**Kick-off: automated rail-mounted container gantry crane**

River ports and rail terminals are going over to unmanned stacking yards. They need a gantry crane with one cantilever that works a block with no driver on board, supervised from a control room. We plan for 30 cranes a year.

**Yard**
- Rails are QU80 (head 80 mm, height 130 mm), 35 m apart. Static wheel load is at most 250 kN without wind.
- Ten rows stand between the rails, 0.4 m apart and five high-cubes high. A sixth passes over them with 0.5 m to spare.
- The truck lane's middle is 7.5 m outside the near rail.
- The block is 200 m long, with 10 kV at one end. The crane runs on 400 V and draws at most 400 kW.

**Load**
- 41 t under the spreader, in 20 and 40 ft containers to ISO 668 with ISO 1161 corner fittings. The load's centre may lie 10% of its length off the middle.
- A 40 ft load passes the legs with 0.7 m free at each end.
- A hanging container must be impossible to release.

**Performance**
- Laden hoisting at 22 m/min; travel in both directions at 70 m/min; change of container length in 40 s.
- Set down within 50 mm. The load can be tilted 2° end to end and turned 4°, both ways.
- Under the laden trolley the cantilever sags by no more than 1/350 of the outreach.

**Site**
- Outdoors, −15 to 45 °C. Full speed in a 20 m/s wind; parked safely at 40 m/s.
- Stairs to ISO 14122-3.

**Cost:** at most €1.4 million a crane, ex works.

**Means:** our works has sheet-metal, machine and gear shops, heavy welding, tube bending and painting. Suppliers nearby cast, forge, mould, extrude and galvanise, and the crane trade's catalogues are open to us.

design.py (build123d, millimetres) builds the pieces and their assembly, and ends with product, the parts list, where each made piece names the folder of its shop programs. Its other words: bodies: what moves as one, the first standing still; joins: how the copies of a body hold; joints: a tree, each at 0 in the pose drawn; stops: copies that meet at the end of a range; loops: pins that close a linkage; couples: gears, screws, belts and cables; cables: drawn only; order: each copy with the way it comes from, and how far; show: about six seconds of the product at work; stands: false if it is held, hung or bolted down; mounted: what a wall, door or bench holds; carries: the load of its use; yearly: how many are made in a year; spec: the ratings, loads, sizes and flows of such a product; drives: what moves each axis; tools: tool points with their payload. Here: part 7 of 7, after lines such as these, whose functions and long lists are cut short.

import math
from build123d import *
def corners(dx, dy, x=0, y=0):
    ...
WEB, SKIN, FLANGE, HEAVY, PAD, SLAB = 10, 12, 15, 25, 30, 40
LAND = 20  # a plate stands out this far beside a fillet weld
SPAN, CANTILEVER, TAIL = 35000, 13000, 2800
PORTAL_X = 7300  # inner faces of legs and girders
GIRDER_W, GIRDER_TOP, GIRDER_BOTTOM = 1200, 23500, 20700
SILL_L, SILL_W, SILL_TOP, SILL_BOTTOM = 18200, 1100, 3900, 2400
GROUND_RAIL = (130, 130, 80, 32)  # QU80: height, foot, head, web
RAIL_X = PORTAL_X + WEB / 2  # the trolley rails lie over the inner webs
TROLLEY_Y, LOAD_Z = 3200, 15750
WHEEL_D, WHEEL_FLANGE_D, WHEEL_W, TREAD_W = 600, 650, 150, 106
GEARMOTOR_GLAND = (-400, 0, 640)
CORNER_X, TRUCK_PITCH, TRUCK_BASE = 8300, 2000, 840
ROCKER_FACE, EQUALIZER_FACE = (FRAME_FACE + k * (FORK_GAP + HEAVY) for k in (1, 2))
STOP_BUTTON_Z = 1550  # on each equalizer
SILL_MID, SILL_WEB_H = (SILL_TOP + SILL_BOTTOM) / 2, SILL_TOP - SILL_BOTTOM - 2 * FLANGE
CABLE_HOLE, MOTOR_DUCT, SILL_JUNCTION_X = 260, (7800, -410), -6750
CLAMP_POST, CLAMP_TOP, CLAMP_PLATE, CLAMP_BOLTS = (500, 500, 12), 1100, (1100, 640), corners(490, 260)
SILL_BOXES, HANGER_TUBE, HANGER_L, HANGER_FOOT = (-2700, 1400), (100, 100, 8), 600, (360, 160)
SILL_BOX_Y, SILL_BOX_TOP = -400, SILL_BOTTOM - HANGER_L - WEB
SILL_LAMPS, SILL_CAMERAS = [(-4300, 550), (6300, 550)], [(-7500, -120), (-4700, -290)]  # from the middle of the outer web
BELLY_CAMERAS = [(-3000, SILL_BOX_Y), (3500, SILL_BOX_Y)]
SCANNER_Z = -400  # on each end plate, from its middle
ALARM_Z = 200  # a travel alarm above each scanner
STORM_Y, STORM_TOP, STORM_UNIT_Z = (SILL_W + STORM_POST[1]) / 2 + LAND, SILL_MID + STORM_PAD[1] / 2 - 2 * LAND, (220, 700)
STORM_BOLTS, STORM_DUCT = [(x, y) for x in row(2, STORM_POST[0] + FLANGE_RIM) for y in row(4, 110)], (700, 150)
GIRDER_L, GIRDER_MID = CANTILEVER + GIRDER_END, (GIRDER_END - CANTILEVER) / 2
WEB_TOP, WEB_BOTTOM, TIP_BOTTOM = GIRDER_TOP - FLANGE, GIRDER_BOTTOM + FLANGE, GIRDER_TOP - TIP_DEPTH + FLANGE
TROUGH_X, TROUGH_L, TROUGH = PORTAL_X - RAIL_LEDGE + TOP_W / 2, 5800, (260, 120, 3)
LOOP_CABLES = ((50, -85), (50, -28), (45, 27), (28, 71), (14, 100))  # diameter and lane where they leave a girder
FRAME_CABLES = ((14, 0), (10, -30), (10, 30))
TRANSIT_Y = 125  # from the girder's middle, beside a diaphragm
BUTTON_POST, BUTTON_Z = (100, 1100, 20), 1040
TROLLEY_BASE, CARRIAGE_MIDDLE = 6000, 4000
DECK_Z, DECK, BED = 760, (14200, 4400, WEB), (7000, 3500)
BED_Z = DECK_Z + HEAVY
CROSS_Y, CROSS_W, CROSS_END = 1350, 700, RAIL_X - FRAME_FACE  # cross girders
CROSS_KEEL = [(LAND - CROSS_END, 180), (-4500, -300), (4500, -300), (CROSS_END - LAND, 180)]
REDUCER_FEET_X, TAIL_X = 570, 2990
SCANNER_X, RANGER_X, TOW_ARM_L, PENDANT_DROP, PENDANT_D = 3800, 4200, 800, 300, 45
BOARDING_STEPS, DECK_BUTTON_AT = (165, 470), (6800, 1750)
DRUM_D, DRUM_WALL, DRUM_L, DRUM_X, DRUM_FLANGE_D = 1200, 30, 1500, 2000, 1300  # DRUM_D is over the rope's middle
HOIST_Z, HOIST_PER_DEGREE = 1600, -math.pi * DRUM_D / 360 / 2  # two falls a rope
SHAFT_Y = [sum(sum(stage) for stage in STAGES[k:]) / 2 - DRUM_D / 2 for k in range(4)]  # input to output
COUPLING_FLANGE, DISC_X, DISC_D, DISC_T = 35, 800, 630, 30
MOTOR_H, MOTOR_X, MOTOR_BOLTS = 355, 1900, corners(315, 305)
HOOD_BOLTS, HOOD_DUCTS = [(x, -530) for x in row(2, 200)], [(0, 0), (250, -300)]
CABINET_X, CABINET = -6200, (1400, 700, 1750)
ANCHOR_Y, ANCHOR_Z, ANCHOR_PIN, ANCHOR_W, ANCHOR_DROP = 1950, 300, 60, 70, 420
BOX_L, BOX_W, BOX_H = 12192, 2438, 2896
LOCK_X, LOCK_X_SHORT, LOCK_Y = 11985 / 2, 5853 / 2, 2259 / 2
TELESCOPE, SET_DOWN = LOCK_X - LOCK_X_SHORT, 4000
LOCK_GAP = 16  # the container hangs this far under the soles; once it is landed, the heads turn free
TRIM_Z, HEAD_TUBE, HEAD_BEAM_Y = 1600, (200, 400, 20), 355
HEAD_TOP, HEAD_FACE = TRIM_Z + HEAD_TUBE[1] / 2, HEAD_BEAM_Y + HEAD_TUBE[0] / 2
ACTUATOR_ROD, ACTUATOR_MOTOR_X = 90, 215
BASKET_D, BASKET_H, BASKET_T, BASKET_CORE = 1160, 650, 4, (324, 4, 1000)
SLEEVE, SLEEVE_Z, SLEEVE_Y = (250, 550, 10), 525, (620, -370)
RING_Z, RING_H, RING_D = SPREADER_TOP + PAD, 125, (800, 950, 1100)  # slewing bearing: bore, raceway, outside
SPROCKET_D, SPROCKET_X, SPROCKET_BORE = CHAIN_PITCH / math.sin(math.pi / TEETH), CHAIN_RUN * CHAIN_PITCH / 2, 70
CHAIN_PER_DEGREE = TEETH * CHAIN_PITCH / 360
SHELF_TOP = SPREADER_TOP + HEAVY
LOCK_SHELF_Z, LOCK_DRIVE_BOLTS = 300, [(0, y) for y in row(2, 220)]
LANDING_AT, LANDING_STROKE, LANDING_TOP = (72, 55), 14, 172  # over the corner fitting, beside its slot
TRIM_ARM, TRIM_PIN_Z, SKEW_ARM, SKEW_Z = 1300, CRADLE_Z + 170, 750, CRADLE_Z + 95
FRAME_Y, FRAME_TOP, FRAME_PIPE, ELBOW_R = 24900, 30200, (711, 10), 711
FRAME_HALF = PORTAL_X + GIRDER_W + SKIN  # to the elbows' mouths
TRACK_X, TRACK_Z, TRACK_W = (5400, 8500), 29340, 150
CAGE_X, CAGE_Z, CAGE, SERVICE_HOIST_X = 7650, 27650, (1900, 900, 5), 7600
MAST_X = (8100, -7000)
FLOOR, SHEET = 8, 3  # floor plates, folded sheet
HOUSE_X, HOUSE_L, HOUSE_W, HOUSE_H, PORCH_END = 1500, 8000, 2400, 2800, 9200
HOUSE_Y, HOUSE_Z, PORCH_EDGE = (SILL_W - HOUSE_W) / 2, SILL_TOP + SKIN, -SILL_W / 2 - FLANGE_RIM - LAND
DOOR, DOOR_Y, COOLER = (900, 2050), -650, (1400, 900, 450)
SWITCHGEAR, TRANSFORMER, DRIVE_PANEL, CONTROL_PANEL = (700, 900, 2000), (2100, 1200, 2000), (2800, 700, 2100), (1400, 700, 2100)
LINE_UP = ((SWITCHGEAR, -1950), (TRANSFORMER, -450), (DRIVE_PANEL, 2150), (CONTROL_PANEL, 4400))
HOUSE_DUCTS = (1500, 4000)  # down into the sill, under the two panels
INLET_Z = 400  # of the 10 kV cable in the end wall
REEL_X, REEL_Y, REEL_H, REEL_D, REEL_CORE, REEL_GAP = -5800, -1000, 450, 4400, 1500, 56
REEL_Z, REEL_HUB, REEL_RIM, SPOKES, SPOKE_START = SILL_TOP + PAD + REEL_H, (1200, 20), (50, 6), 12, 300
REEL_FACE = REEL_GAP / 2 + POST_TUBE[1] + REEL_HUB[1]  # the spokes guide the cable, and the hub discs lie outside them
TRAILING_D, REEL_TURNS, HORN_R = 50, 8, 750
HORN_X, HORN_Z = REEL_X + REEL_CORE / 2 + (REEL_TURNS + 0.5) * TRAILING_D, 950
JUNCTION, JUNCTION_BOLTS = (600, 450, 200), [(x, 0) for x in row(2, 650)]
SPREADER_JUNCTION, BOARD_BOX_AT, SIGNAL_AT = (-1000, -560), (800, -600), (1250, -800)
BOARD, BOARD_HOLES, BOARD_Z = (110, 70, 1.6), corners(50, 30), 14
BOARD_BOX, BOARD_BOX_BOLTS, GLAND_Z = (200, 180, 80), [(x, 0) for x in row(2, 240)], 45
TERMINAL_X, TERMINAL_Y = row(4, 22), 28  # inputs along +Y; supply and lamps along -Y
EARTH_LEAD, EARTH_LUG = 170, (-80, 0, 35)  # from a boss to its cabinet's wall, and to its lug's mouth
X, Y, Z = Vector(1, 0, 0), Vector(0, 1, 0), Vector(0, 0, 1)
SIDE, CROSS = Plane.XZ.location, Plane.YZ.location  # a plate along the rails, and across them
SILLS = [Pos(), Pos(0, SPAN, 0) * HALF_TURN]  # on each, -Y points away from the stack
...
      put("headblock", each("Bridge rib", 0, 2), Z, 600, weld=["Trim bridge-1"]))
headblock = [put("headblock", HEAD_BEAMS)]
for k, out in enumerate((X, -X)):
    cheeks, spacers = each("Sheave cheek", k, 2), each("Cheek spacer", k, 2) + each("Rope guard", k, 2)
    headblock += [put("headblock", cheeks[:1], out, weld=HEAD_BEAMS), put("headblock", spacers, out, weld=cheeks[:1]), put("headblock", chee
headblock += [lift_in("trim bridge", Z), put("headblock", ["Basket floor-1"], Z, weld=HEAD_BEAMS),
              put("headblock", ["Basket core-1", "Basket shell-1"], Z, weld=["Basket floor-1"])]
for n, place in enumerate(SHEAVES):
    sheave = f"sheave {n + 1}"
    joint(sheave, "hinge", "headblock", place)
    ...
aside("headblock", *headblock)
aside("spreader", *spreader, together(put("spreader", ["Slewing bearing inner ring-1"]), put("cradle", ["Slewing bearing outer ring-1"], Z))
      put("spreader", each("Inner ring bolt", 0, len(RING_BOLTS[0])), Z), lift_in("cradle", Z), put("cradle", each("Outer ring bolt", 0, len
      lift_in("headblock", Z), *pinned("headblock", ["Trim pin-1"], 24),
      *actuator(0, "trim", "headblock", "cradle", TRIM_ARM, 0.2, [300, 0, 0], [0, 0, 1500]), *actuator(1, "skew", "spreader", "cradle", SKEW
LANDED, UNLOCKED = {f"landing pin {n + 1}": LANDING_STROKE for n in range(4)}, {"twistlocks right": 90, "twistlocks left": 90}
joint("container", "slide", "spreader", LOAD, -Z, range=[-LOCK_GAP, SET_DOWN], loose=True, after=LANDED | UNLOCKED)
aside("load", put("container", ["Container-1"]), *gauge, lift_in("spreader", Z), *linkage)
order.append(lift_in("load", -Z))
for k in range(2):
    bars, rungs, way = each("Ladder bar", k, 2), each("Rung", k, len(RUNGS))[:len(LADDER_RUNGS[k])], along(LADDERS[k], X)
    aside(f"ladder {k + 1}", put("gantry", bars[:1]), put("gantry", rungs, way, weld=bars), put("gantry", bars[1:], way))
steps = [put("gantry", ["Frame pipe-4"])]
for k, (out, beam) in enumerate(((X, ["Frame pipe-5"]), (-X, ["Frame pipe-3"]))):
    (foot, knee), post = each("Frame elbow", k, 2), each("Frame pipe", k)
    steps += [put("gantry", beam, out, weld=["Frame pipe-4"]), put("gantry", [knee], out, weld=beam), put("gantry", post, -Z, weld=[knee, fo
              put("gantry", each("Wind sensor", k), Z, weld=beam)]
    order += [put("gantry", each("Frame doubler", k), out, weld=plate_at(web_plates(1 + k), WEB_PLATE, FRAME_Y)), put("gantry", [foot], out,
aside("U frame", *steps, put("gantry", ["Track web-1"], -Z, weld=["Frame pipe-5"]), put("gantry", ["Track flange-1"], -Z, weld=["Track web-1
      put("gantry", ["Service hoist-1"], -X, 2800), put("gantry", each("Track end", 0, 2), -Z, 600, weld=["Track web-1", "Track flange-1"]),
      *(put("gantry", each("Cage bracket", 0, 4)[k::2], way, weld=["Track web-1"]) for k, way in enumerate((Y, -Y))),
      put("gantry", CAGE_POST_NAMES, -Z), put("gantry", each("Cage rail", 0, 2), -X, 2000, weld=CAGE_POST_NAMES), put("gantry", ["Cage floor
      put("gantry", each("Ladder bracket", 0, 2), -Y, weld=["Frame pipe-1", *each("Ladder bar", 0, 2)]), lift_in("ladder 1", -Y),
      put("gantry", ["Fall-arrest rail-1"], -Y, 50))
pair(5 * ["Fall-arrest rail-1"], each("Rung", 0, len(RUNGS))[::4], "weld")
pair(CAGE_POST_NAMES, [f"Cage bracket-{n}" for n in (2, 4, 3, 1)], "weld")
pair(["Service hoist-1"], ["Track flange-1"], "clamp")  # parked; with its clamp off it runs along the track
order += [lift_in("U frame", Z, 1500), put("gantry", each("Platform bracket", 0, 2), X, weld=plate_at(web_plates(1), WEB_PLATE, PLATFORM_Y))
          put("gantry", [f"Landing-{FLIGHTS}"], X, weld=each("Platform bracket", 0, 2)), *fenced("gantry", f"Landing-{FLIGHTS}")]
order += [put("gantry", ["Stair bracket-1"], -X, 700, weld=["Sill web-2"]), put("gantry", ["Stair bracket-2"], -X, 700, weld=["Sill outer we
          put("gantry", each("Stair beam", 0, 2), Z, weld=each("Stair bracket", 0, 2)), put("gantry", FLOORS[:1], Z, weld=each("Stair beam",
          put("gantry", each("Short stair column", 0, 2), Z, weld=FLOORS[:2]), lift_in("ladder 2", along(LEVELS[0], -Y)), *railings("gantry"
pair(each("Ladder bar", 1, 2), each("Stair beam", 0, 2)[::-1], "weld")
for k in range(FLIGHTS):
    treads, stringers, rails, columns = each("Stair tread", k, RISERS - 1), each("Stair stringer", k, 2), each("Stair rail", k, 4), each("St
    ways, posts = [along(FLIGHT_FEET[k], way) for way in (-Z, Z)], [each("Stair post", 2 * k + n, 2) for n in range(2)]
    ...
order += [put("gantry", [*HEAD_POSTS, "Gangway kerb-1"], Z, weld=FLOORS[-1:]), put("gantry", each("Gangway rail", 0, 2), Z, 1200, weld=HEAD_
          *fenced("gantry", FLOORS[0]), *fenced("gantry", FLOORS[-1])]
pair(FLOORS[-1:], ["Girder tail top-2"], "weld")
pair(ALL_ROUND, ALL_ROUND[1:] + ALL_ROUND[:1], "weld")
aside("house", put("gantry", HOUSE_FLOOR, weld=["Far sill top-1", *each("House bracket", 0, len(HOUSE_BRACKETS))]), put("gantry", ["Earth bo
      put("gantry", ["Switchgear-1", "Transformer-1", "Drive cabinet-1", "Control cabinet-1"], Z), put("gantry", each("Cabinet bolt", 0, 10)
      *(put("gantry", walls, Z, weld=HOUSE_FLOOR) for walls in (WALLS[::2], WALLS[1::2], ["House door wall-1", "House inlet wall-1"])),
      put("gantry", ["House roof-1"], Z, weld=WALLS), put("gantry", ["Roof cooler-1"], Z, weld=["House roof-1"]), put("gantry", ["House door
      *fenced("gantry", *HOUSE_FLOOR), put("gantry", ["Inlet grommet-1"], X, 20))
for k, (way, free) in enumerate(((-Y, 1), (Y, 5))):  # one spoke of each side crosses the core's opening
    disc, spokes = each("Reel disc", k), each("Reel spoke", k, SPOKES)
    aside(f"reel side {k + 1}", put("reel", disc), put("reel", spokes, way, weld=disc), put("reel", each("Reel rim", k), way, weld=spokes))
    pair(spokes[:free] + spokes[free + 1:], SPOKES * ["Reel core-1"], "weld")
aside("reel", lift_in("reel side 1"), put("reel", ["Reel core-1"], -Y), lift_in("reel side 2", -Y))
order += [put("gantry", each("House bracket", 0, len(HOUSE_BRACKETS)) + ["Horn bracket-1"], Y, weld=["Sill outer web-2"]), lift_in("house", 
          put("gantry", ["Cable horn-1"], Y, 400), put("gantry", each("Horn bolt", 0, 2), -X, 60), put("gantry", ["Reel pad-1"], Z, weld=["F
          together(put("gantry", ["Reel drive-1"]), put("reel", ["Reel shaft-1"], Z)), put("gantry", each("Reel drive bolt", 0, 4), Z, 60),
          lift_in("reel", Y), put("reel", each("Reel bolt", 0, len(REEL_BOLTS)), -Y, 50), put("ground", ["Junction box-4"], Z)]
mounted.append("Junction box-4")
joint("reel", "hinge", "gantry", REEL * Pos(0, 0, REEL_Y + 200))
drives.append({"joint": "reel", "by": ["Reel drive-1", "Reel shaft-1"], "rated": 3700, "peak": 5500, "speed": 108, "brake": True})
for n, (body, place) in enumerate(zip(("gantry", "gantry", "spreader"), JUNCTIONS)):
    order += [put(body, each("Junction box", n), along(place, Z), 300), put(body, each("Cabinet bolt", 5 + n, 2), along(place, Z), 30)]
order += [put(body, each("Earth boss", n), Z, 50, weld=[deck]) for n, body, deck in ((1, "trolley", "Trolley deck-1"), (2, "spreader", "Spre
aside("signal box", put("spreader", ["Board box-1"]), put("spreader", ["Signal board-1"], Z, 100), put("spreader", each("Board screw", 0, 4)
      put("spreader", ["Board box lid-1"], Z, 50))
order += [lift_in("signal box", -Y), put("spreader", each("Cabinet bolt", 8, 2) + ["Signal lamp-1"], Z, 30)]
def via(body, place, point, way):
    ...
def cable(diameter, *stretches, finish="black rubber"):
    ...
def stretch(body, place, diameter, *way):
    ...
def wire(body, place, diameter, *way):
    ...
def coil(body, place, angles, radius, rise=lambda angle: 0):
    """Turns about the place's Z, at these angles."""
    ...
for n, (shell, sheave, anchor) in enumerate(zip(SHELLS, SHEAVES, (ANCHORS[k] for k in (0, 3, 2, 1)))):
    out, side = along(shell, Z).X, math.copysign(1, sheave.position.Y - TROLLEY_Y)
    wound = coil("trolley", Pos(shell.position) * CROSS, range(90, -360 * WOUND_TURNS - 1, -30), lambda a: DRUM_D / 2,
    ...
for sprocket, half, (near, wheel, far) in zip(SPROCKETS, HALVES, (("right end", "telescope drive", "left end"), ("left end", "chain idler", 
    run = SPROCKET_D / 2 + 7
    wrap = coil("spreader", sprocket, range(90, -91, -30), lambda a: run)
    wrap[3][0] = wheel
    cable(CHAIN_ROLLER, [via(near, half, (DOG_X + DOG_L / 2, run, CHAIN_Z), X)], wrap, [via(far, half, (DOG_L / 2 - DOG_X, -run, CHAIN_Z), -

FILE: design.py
# Supply rails
#   10 kV, 29 A: feed point, trailing cable with fibres, slip rings, switchgear, 500 kVA transformer.
#   400 V, 720 A: transformer, main breaker and active front end in the drive cabinet. Hoist and gantry don't run at full power together.
#   400 V, 32 A, not through an inverter: a breaker in the drive cabinet, the 28 mm loop cable, the trolley cabinet.
#   230 V, 16 A and 24 V, 40 A: control cabinet. 24 V, 20 A: trolley cabinet, for trolley and spreader.
#   Earth: every power cable has an earth core, and gantry, trolley and spreader each have a lead to their own boss.
#   Control: the 14 mm loop cable has the fibres of the safety bus, the encoders and the cameras, from control cabinet to trolley cabinet.
# Loads, their drivers, and the cables that reach them. A motor's cable also has its brake cores and a screened encoder pair.
#   12 gantry motors, 36 A, peak 54 A: one 370 A inverter a side; 45 mm trunk to the sill's junction box, then 24 mm, with thermistor cores.
#   2 hoist motors, 250 A, peak 500 A: a 520 A inverter each; 50 mm, through the travelling loop and the trolley cabinet, which feeds their fans.
#   4 trolley motors, 36 A, peak 54 A: one 250 A inverter; the 45 mm loop cable, then 24 mm.
#   4 hoist brakes, 1 A: contactors in the trolley cabinet; 14 mm. 2 rail clamps, 1.5 A, and 2 storm pins, 0.8 A: contactors in the control cabinet; 14 mm.
#   Reel motor, 15 A: a 25 A inverter; 24 mm. Service hoist, 7 A, and roof cooler, 10 A: breakers; 14 mm. Floodlights: a breaker; 10 mm.
#   Trim and skew, 11 A, one at a time, telescope, 8 A, twistlocks, 1.2 A: reversing contactors behind the trolley cabinet's two safety contactors; 14 mm.
#   The 45 mm pendant has 56 cores: 15 for these motors, 10 for their brakes, 10 for encoders, 8 for switches, 2 for 24 V, 2 for earth, and 9 spare.
#   Drum encoders, load pins, limit switch, distance meters, trolley cameras and scanners, landing sensors: the trolley's safety I/O; 10 mm.
#   Sill scanners and cameras, transponder reader, ground station, anemometers: PLC inputs; the 30 mm control trunks, then 10 mm; to the anemometers 10 mm all the way.
#   4 travel alarms, 0.4 A each: PLC outputs, on before and while the gantry runs; the control trunks, then 10 mm.
#   Signal lamps, 0.2 A each: the signal board, switched by the landing sensors in series and the twistlocks' end switches; 6 mm.
#   8 stop buttons: two channels to the safety PLC, which takes the torque off all inverters, opens the safety contactors and drops every brake; 10 mm.
# The cables' trays and cleats, and the energy chain round the travelling loop, are not drawn
FAR = SILLS[1]
for body, boss in zip(("gantry", "trolley", "spreader"), EARTH_BOSSES):
    cable(10, stretch(body, boss, 10, EARTH_LUG, "x", -EARTH_LEAD), finish="green plastic")
reeled = coil("gantry", REEL, range(0, -360 * REEL_TURNS - 1, -30), lambda a: REEL_CORE / 2 + TRAILING_D * (0.5 - a / 360))
cable(TRAILING_D, [via("gantry", REEL, (0, 0, -REEL_FACE), (1, 3, 3)), via("gantry", REEL, (60, 200, 0), (1, 2, 0)), via("gantry", REEL, (430, 470, 0), X)], reeled,
      coil("gantry", HORN * Pos(-HORN_R, 0, HORN_Z) * SIDE, range(0, -91, -30), lambda a: HORN_R), [via("gantry", HORN, (-3 * HORN_R, 0, TRAILING_D / 2), -X)],
      [via("ground", FEED_POINT, (1000, 0, TRAILING_D / 2), -X), via("ground", FEED_POINT, (JUNCTION[0] / 2, 0, 90), -X)])
wire("gantry", FAR, TRAILING_D, (REEL_X + 330, 400, HOUSE_Z + INLET_Z), "x", -4000, "y", 0, "x", LINE_UP[0][1] - SWITCHGEAR[0] / 2)
for diameter, (size, x), (next_size, next_x) in zip((TRAILING_D, 80, 30), LINE_UP, LINE_UP[1:]):
    wire("gantry", FAR * Pos(0, 0, HOUSE_Z), diameter, (x + 200, 100, size[2]), "z", HOUSE_H - 150, "x", next_x - 500, "z", next_size[2])
wire("gantry", FAR * Pos(0, 0, HOUSE_Z), 14, (HOUSE_X + 350, -100, DRIVE_PANEL[2]), "z", HOUSE_H - 300, "y", HOUSE_Y, "z", HOUSE_H + 2 * SHEET + COOLER[2] - 40)

# Trunks run inside the boxes, through the manholes: far sill, far left leg, left girder, near left leg.
DUCT_Z, GIRDER_DUCT_Z, LEG_DUCT = SILL_MID - 200, WEB_BOTTOM + 700, 8030
TOW = TROLLEY * Pos(-TROUGH_X, 0, DECK_Z + FLANGE + HANGER_TUBE[1] + 25)
for diameter, duct, lane in ((45, 0, -110), (30, 1, 110)):
    wire("gantry", FAR, diameter, (HOUSE_DUCTS[duct] - 60, lane / 2, HOUSE_Z), "z", SILL_MID + lane, "x", SILL_JUNCTION_X + 200, "y", SILL_W / 2)
    high = SILL_MID + 2 * abs(lane)
    cable(diameter, stretch("gantry", Pos(), diameter, (-HOUSE_DUCTS[duct] - 60, SPAN + lane / 2, HOUSE_Z), "z", high, "x", -PORTAL_X - 50),
          stretch("gantry", Pos(), diameter, (300 - LEG_DUCT, SPAN - 170, high), "x", lane / 2 - LEG_DUCT, "z", GIRDER_DUCT_Z + 200, "y", lane / 2 - 100,
                  "z", SILL_MID + lane, "x", SILL_JUNCTION_X - 200, "y", SILL_W / 2))
for (diameter, lane), duct in zip(LOOP_CABLES, (0, 0, 0, 0, 1)):
    fixed = [*stretch("gantry", Pos(), diameter, (-HOUSE_DUCTS[duct], SPAN + lane, HOUSE_Z), "z", DUCT_Z, "x", lane + LAND - LEG_DUCT, "z", GIRDER_DUCT_Z, "y", SPAN - 700),
             *stretch("gantry", Pos(), diameter, (lane - TROUGH_X, SPAN - 2500, GIRDER_DUCT_Z), "y", GIRDER_MID + TRANSIT_Y, "z", GIRDER_TOP + 280, "y", GIRDER_MID - 560),
             via("gantry", Pos(), (lane - TROUGH_X, GIRDER_MID - 1500, GIRDER_TOP + 30), -Y)]
    cable(diameter, fixed, stretch("trolley", TOW, diameter, (lane, -700, 0), "y", -lane, "x", TROUGH_X + CABINET_X - CABINET[0] / 2))

# Up the far right leg and the U frame
ends = [("x", SERVICE_HOIST_X, "z", TRACK_Z - 200, "y", FRAME_Y + 200), *(("x", x, "z", FRAME_TOP + 500, "y", FRAME_Y + 17) for x in MAST_X)]
for (diameter, lane), end in zip(FRAME_CABLES, ends):
    wire("gantry", Pos(), diameter, (100 - HOUSE_DUCTS[1], SPAN + lane, HOUSE_Z), "z", SILL_MID + 300, "x", LEG_DUCT + lane, "z", GIRDER_DUCT_Z, "y",
         GIRDER_MID + TRANSIT_Y + lane, "x", TROUGH_X, "z", GIRDER_TOP + 150,
         "x", WALK_EDGE - 180 + lane, "z", GIRDER_TOP + 20, "y", FRAME_Y + FRAME_PIPE[0] / 2 + 10, "z", GIRDER_TOP + 200 - lane, "x", FRAME_HALF + ELBOW_R - 250 + lane,
         "z", FRAME_TOP - 250 + lane, *end)
for side, post in zip((1, -1), BUTTON_POSTS):  # and up both far legs to the girders' stop buttons
    x, y, z = post.position
    wire("gantry", Pos(), 10, (100 - HOUSE_DUCTS[1], SPAN + side * 55, HOUSE_Z), "z", SILL_MID + 300, "x", side * (LEG_DUCT + 80), "z", GIRDER_DUCT_Z + 400,
         "x", side * TROUGH_X, "y", y - 45, "z", z + BUTTON_Z, "x", x - 45)

# From each sill's junction box
for n, sill in enumerate(SILLS):
    web = WEB - SILL_W / 2
    ends = [(24, ("x", end * (MOTOR_DUCT[0] + k * 60), "y", MOTOR_DUCT[1], "z", 1150 - 200 * (k == 0), "x", end * (CORNER_X + k * TRUCK_PITCH) - 70, "y",
                  -GEARMOTOR_GLAND[2], "z", GROUND_RAIL[0] + WHEEL_D / 2 + 80))
            for end in (-1, 1) for k in (-1, 0, 1)]
    ends += [(10, ("x", x, "z", SILL_MID + z, "y", web)) for x, z in SILL_LAMPS]
    ends += [(10, ("x", end * (MOTOR_DUCT[0] + 30), "y", MOTOR_DUCT[1] + 60, "z", STOP_BUTTON_Z, "x", end * (CORNER_X - 250), "y", -EQUALIZER_FACE - 35, "x",
                   end * (CORNER_X - 45))) for end in (-1, 1)]
    ends += [(10, ("x", end * (SILL_L / 2 - 300), "z", SILL_MID + SCANNER_Z, "y", 0, "x", end * (SILL_L / 2 - LAND - WEB))) for end in (-1, 1)]
    ends += [(14, ("x", 150, "z", SILL_BOTTOM - 300, "y", 0, "x", 0, "z", CLAMP_TOP))]
    ends += [(14, ("x", STORM_DUCT[0], "z", SILL_BOTTOM - 100, "y", STORM_Y, "x", 560, "z", sum(STORM_UNIT_Z) / 2, "x", 420))]
    ends += [(10, ("x", x, "y", -300, "z", SILL_MID - 500, "y", -420, "z", SILL_MID + z, "y", web)) for x, z in SILL_CAMERAS]
    ends += [(10, ("x", x, "y", y, "z", SILL_BOTTOM + WEB)) for x, y in BELLY_CAMERAS]
    ends += [(10, ("x", x, "y", SILL_BOX_Y, "z", SILL_BOX_TOP)) for x in SILL_BOXES if n == 0]
    alarms = [(10, ("x", end * (SILL_L / 2 - 300), "z", SILL_MID + ALARM_Z, "y", 0, "x", end * (SILL_L / 2 - LAND - WEB))) for end in (-1, 1)]
    for k, (diameter, end) in enumerate(alarms + ends, -len(alarms)):
        wire("gantry", sill, diameter, (SILL_JUNCTION_X + 50 * (k // 3 - 2), SILL_W / 2, SILL_MID - 130 + 40 * (k % 3)), "y", 50 * (k // 3) - 50, *end)
wire("gantry", FAR, 24, (SILL_JUNCTION_X, SILL_W / 2 + 100, SILL_MID + JUNCTION[1] / 2), "z", SILL_TOP + 60, "y", -200, "x", REEL_X - 500, "z", REEL_Z + 720, "x", REEL_X - 127.5)

# From the trolley cabinet: over the deck to the hoist, and under it to drives and sensors
CABINET_SIDE, DECK_DUCT = CABINET_X + CABINET[0] / 2, CABINET_X + CABINET[0] / 2 + 400
over, under = [], [(24, side, ("x", end * (RAIL_X - 900), "z", -160, "y", side * (TROLLEY_BASE / 2 - 490), "z", WHEEL_D / 2, "x", end * (RAIL_X - GEARMOTOR_GLAND[2] - 40)))
                   for end, side in corners(1, 1)]
under += [(10, 1, ("x", CROSS_END - 400, "z", -40, "y", 0, "x", CROSS_END - 90))]

for end in (-1, 1):
    over += [(10, ("x", end * (TAIL_X + 550), "z", BED_Z + 120, "y", SHAFT_Y[3], "z", HOIST_Z, "x", end * (TAIL_X + 330))),
             (50, ("x", end * (MOTOR_X - 100), "z", HOIST_Z + 440, "y", SHAFT_Y[0] + 220)),
             (14, ("x", end * DISC_X, "z", HOIST_Z, "y", SHAFT_Y[0] + 575)),
             (14, ("x", end * (DISC_X + HOOD_DUCTS[1][0]), "z", HOIST_Z + HOOD_DUCTS[1][1], "y", SHAFT_Y[0] - 490, "z", HOIST_Z, "x", end * (DISC_X + 85))),
             (10, ("x", end * (DECK_BUTTON_AT[0] - 150), "y", DECK_BUTTON_AT[1] - 45, "z", DECK_Z + DECK[2] + BUTTON_Z, "x", end * (DECK_BUTTON_AT[0] - 45)))]
    under += [(10, end, ("x", end * RANGER_X, "z", CROSS_KEEL[1][1] - 70, "y", end * (CROSS_Y - 80))),
              (10, end, ("x", end * SCANNER_X, "z", CROSS_KEEL[1][1] - 70, "y", end * (CROSS_Y - 95))),
              (10, -end, ("x", end * SCANNER_X, "z", CROSS_KEEL[1][1] - 70, "y", -end * (CROSS_Y - 35)))]
    under += [(10, side, ("x", end * DRUM_X + side * 220, "z", CROSS_KEEL[1][1] - 70, "y", side * ANCHOR_Y, "z", ANCHOR_Z, "x", end * DRUM_X + side * 100)) for side in (-1, 1)]
under += [(PENDANT_D, 1, ("x", 0, "z", DECK_Z - 80, "y", 80))]
for k, (diameter, end) in enumerate(over):
    wire("trolley", TROLLEY, diameter, (CABINET_SIDE, 32 * k, BED_Z + 25), "x", DECK_DUCT + 700 - 32 * k, "y", BED[1] / 2 + 50 + 32 * k, *end)
for k, (diameter, side, end) in enumerate(under):
    wire("trolley", TROLLEY, diameter, (CABINET_SIDE, -150 + side * 60, BED_Z + 150 + 30 * k), "x", DECK_DUCT - 120 + 22 * k, "z", 300 - 25 * k, "y",
         side * (CROSS_Y - CROSS_W / 2 - 45), *end)

# Pendant cable: it coils into the basket, and goes on to the spreader's junction box
BOX_X, BOX_Y, BOX_Z = SPREADER_JUNCTION[0], SPREADER_JUNCTION[1] + JUNCTION[1] / 2, RING_Z + 60
cable(PENDANT_D, [via("trolley", PENDANT, (0, 0, 0), -Z), via("headblock", LOAD, (0, 0, HEAD_TOP + BASKET_CORE[2] + 700), -Z)],
      coil("headblock", LOAD * Pos(0, 0, HEAD_TOP), range(0, 811, 45), lambda a: min(300 + a, 480), lambda a: 180 + 700 * (1 - a / 810) ** 4),
      stretch("headblock", LOAD, PENDANT_D, (-380, 0, HEAD_TOP), "z", TRIM_Z - 100, "x", -750), stretch("spreader", LOAD, PENDANT_D, (BOX_X, 0, BOX_Z + 300), "z", BOX_Z, "y", BOX_Y))
TRIM_PLUG, SKEW_PLUG = ([via(f"{axis} actuator", place, (ACTUATOR_MOTOR_X, y, 0), -Y) for y in (720, 640)] for axis, place in zip(("trim", "skew"), ACTUATORS))
cable(14, stretch("spreader", LOAD, 14, (BOX_X + 200, BOX_Y, BOX_Z), "y", -150, "z", TRIM_PIN_Z - 150),
      stretch("cradle", LOAD, 14, (-550, -100, TRIM_PIN_Z - 50), "x", TRIM_ARM - 400), TRIM_PLUG)
cable(14, stretch("spreader", LOAD, 14, (BOX_X + 120, BOX_Y, BOX_Z), "y", SKEW_ARM + ACTUATOR_MOTOR_X, "x", -100, "z", SKEW_Z - 100), SKEW_PLUG)
wire("spreader", LOAD, 14, (BOX_X + 60, BOX_Y, BOX_Z), "y", 820, "x", SPROCKET_X, "z", SHELF_TOP + 150, "y", 700)
for half, end, side, way in zip(HALVES, ENDS, ("right", "left"), (("y", 700, "x", 1600, "z", RING_Z + 350, "y", 0, "x", 2600), ("y", 0, "z", RING_Z + 350, "x", -2600))):
    top = LOCK_SHELF_Z + FLANGE + 430
    cable(14, stretch("spreader", LOAD, 14, (BOX_X - 120 + 40 * along(half, X).X, BOX_Y, BOX_Z), *way), stretch(f"{side} end", end, 14, (-200, 0, RING_Z + 350), "x", 0, "z", top))
    for y in (-1, 1):
        wire(f"{side} end", end, 10, (0, y * 67.5, top - 40), "y", y * 170, "z", SLEEVE_Z, "y", y * 850, "x", LANDING_AT[0], "z", LOCK_SHELF_Z, "y",
             y * LOCK_Y - LANDING_AT[1], "z", LANDING_TOP - 25, "y", y * LOCK_Y + LANDING_AT[1] - 19)
for k, x in enumerate(TERMINAL_X):
    pad = BOARD_Z + BOARD[2]
    to_box = BOX_X + JUNCTION[0] / 2 - BOARD_BOX_AT[0]
    if k:
        wire("spreader", SIGNAL_BOX, 6, (x, TERMINAL_Y, pad), "z", GLAND_Z, "y", 110 + 10 * k, "x", -160 - 10 * k, "y", -60 + 10 * k, "x", to_box)
        wire("spreader", SIGNAL_BOX, 6, (x, -TERMINAL_Y, pad), "z", GLAND_Z, "y", SIGNAL_AT[1] - BOARD_BOX_AT[1] + 8 * (k - 2), "x", SIGNAL_AT[0] - BOARD_BOX_AT[0] - 45)
    else:
        wire("spreader", SIGNAL_BOX, 6, (x, -TERMINAL_Y, pad), "z", GLAND_Z, "y", -140, "x", to_box)

TOUCH_DOWN = LOAD_Z - LOCK_GAP - BOX_H
DOWN, SEATED, CLEAR_OF_IT = (paid / HOIST_PER_DEGREE for paid in (TOUCH_DOWN, TOUCH_DOWN + LOCK_GAP, TOUCH_DOWN - SET_DOWN))
show = [{"move": {"gantry": 6000, "reel": round(math.degrees(6000 / (HORN_X - REEL_X))), "trolley": -9000}, "seconds": 1.8},
        {"move": {"hoist drums": DOWN / 2, "skew": 4, "trim": 2}, "seconds": 0.9},
        {"move": {"hoist drums": DOWN, "skew": 0, "trim": 0}, "seconds": 0.9},
        {"move": {"hoist drums": SEATED, "container": -LOCK_GAP, **LANDED}, "seconds": 0.2},
        {"move": UNLOCKED, "seconds": 0.4},
        {"move": {"hoist drums": DOWN, "container": 0, **dict.fromkeys(LANDED, 0)}, "seconds": 0.2},
        {"move": {"hoist drums": CLEAR_OF_IT, "container": SET_DOWN}, "seconds": 1},
        {"move": {"telescope drive": TELESCOPE / CHAIN_PER_DEGREE}, "seconds": 1.2}]

product = {
    "name": "Automated rail-mounted container gantry crane, 41 t",
    "yearly": 30,
    "pieces": pieces, "bodies": bodies, "joins": joins, "joints": joints, "couples": couples, "loops": loops, "stops": stops,
    "drives": drives, "tools": tools, "cables": cables, "order": order, "show": show,
    "carries": [{"on": each("Twistlock", 0, 4), "newtons": 402000}],
    "stands": False, "mounted": mounted,
    "spec": {"grams": 267e6, "volts": 400, "watts": 400000, "use": "outdoor", "celsius": [-15, 45]},
}
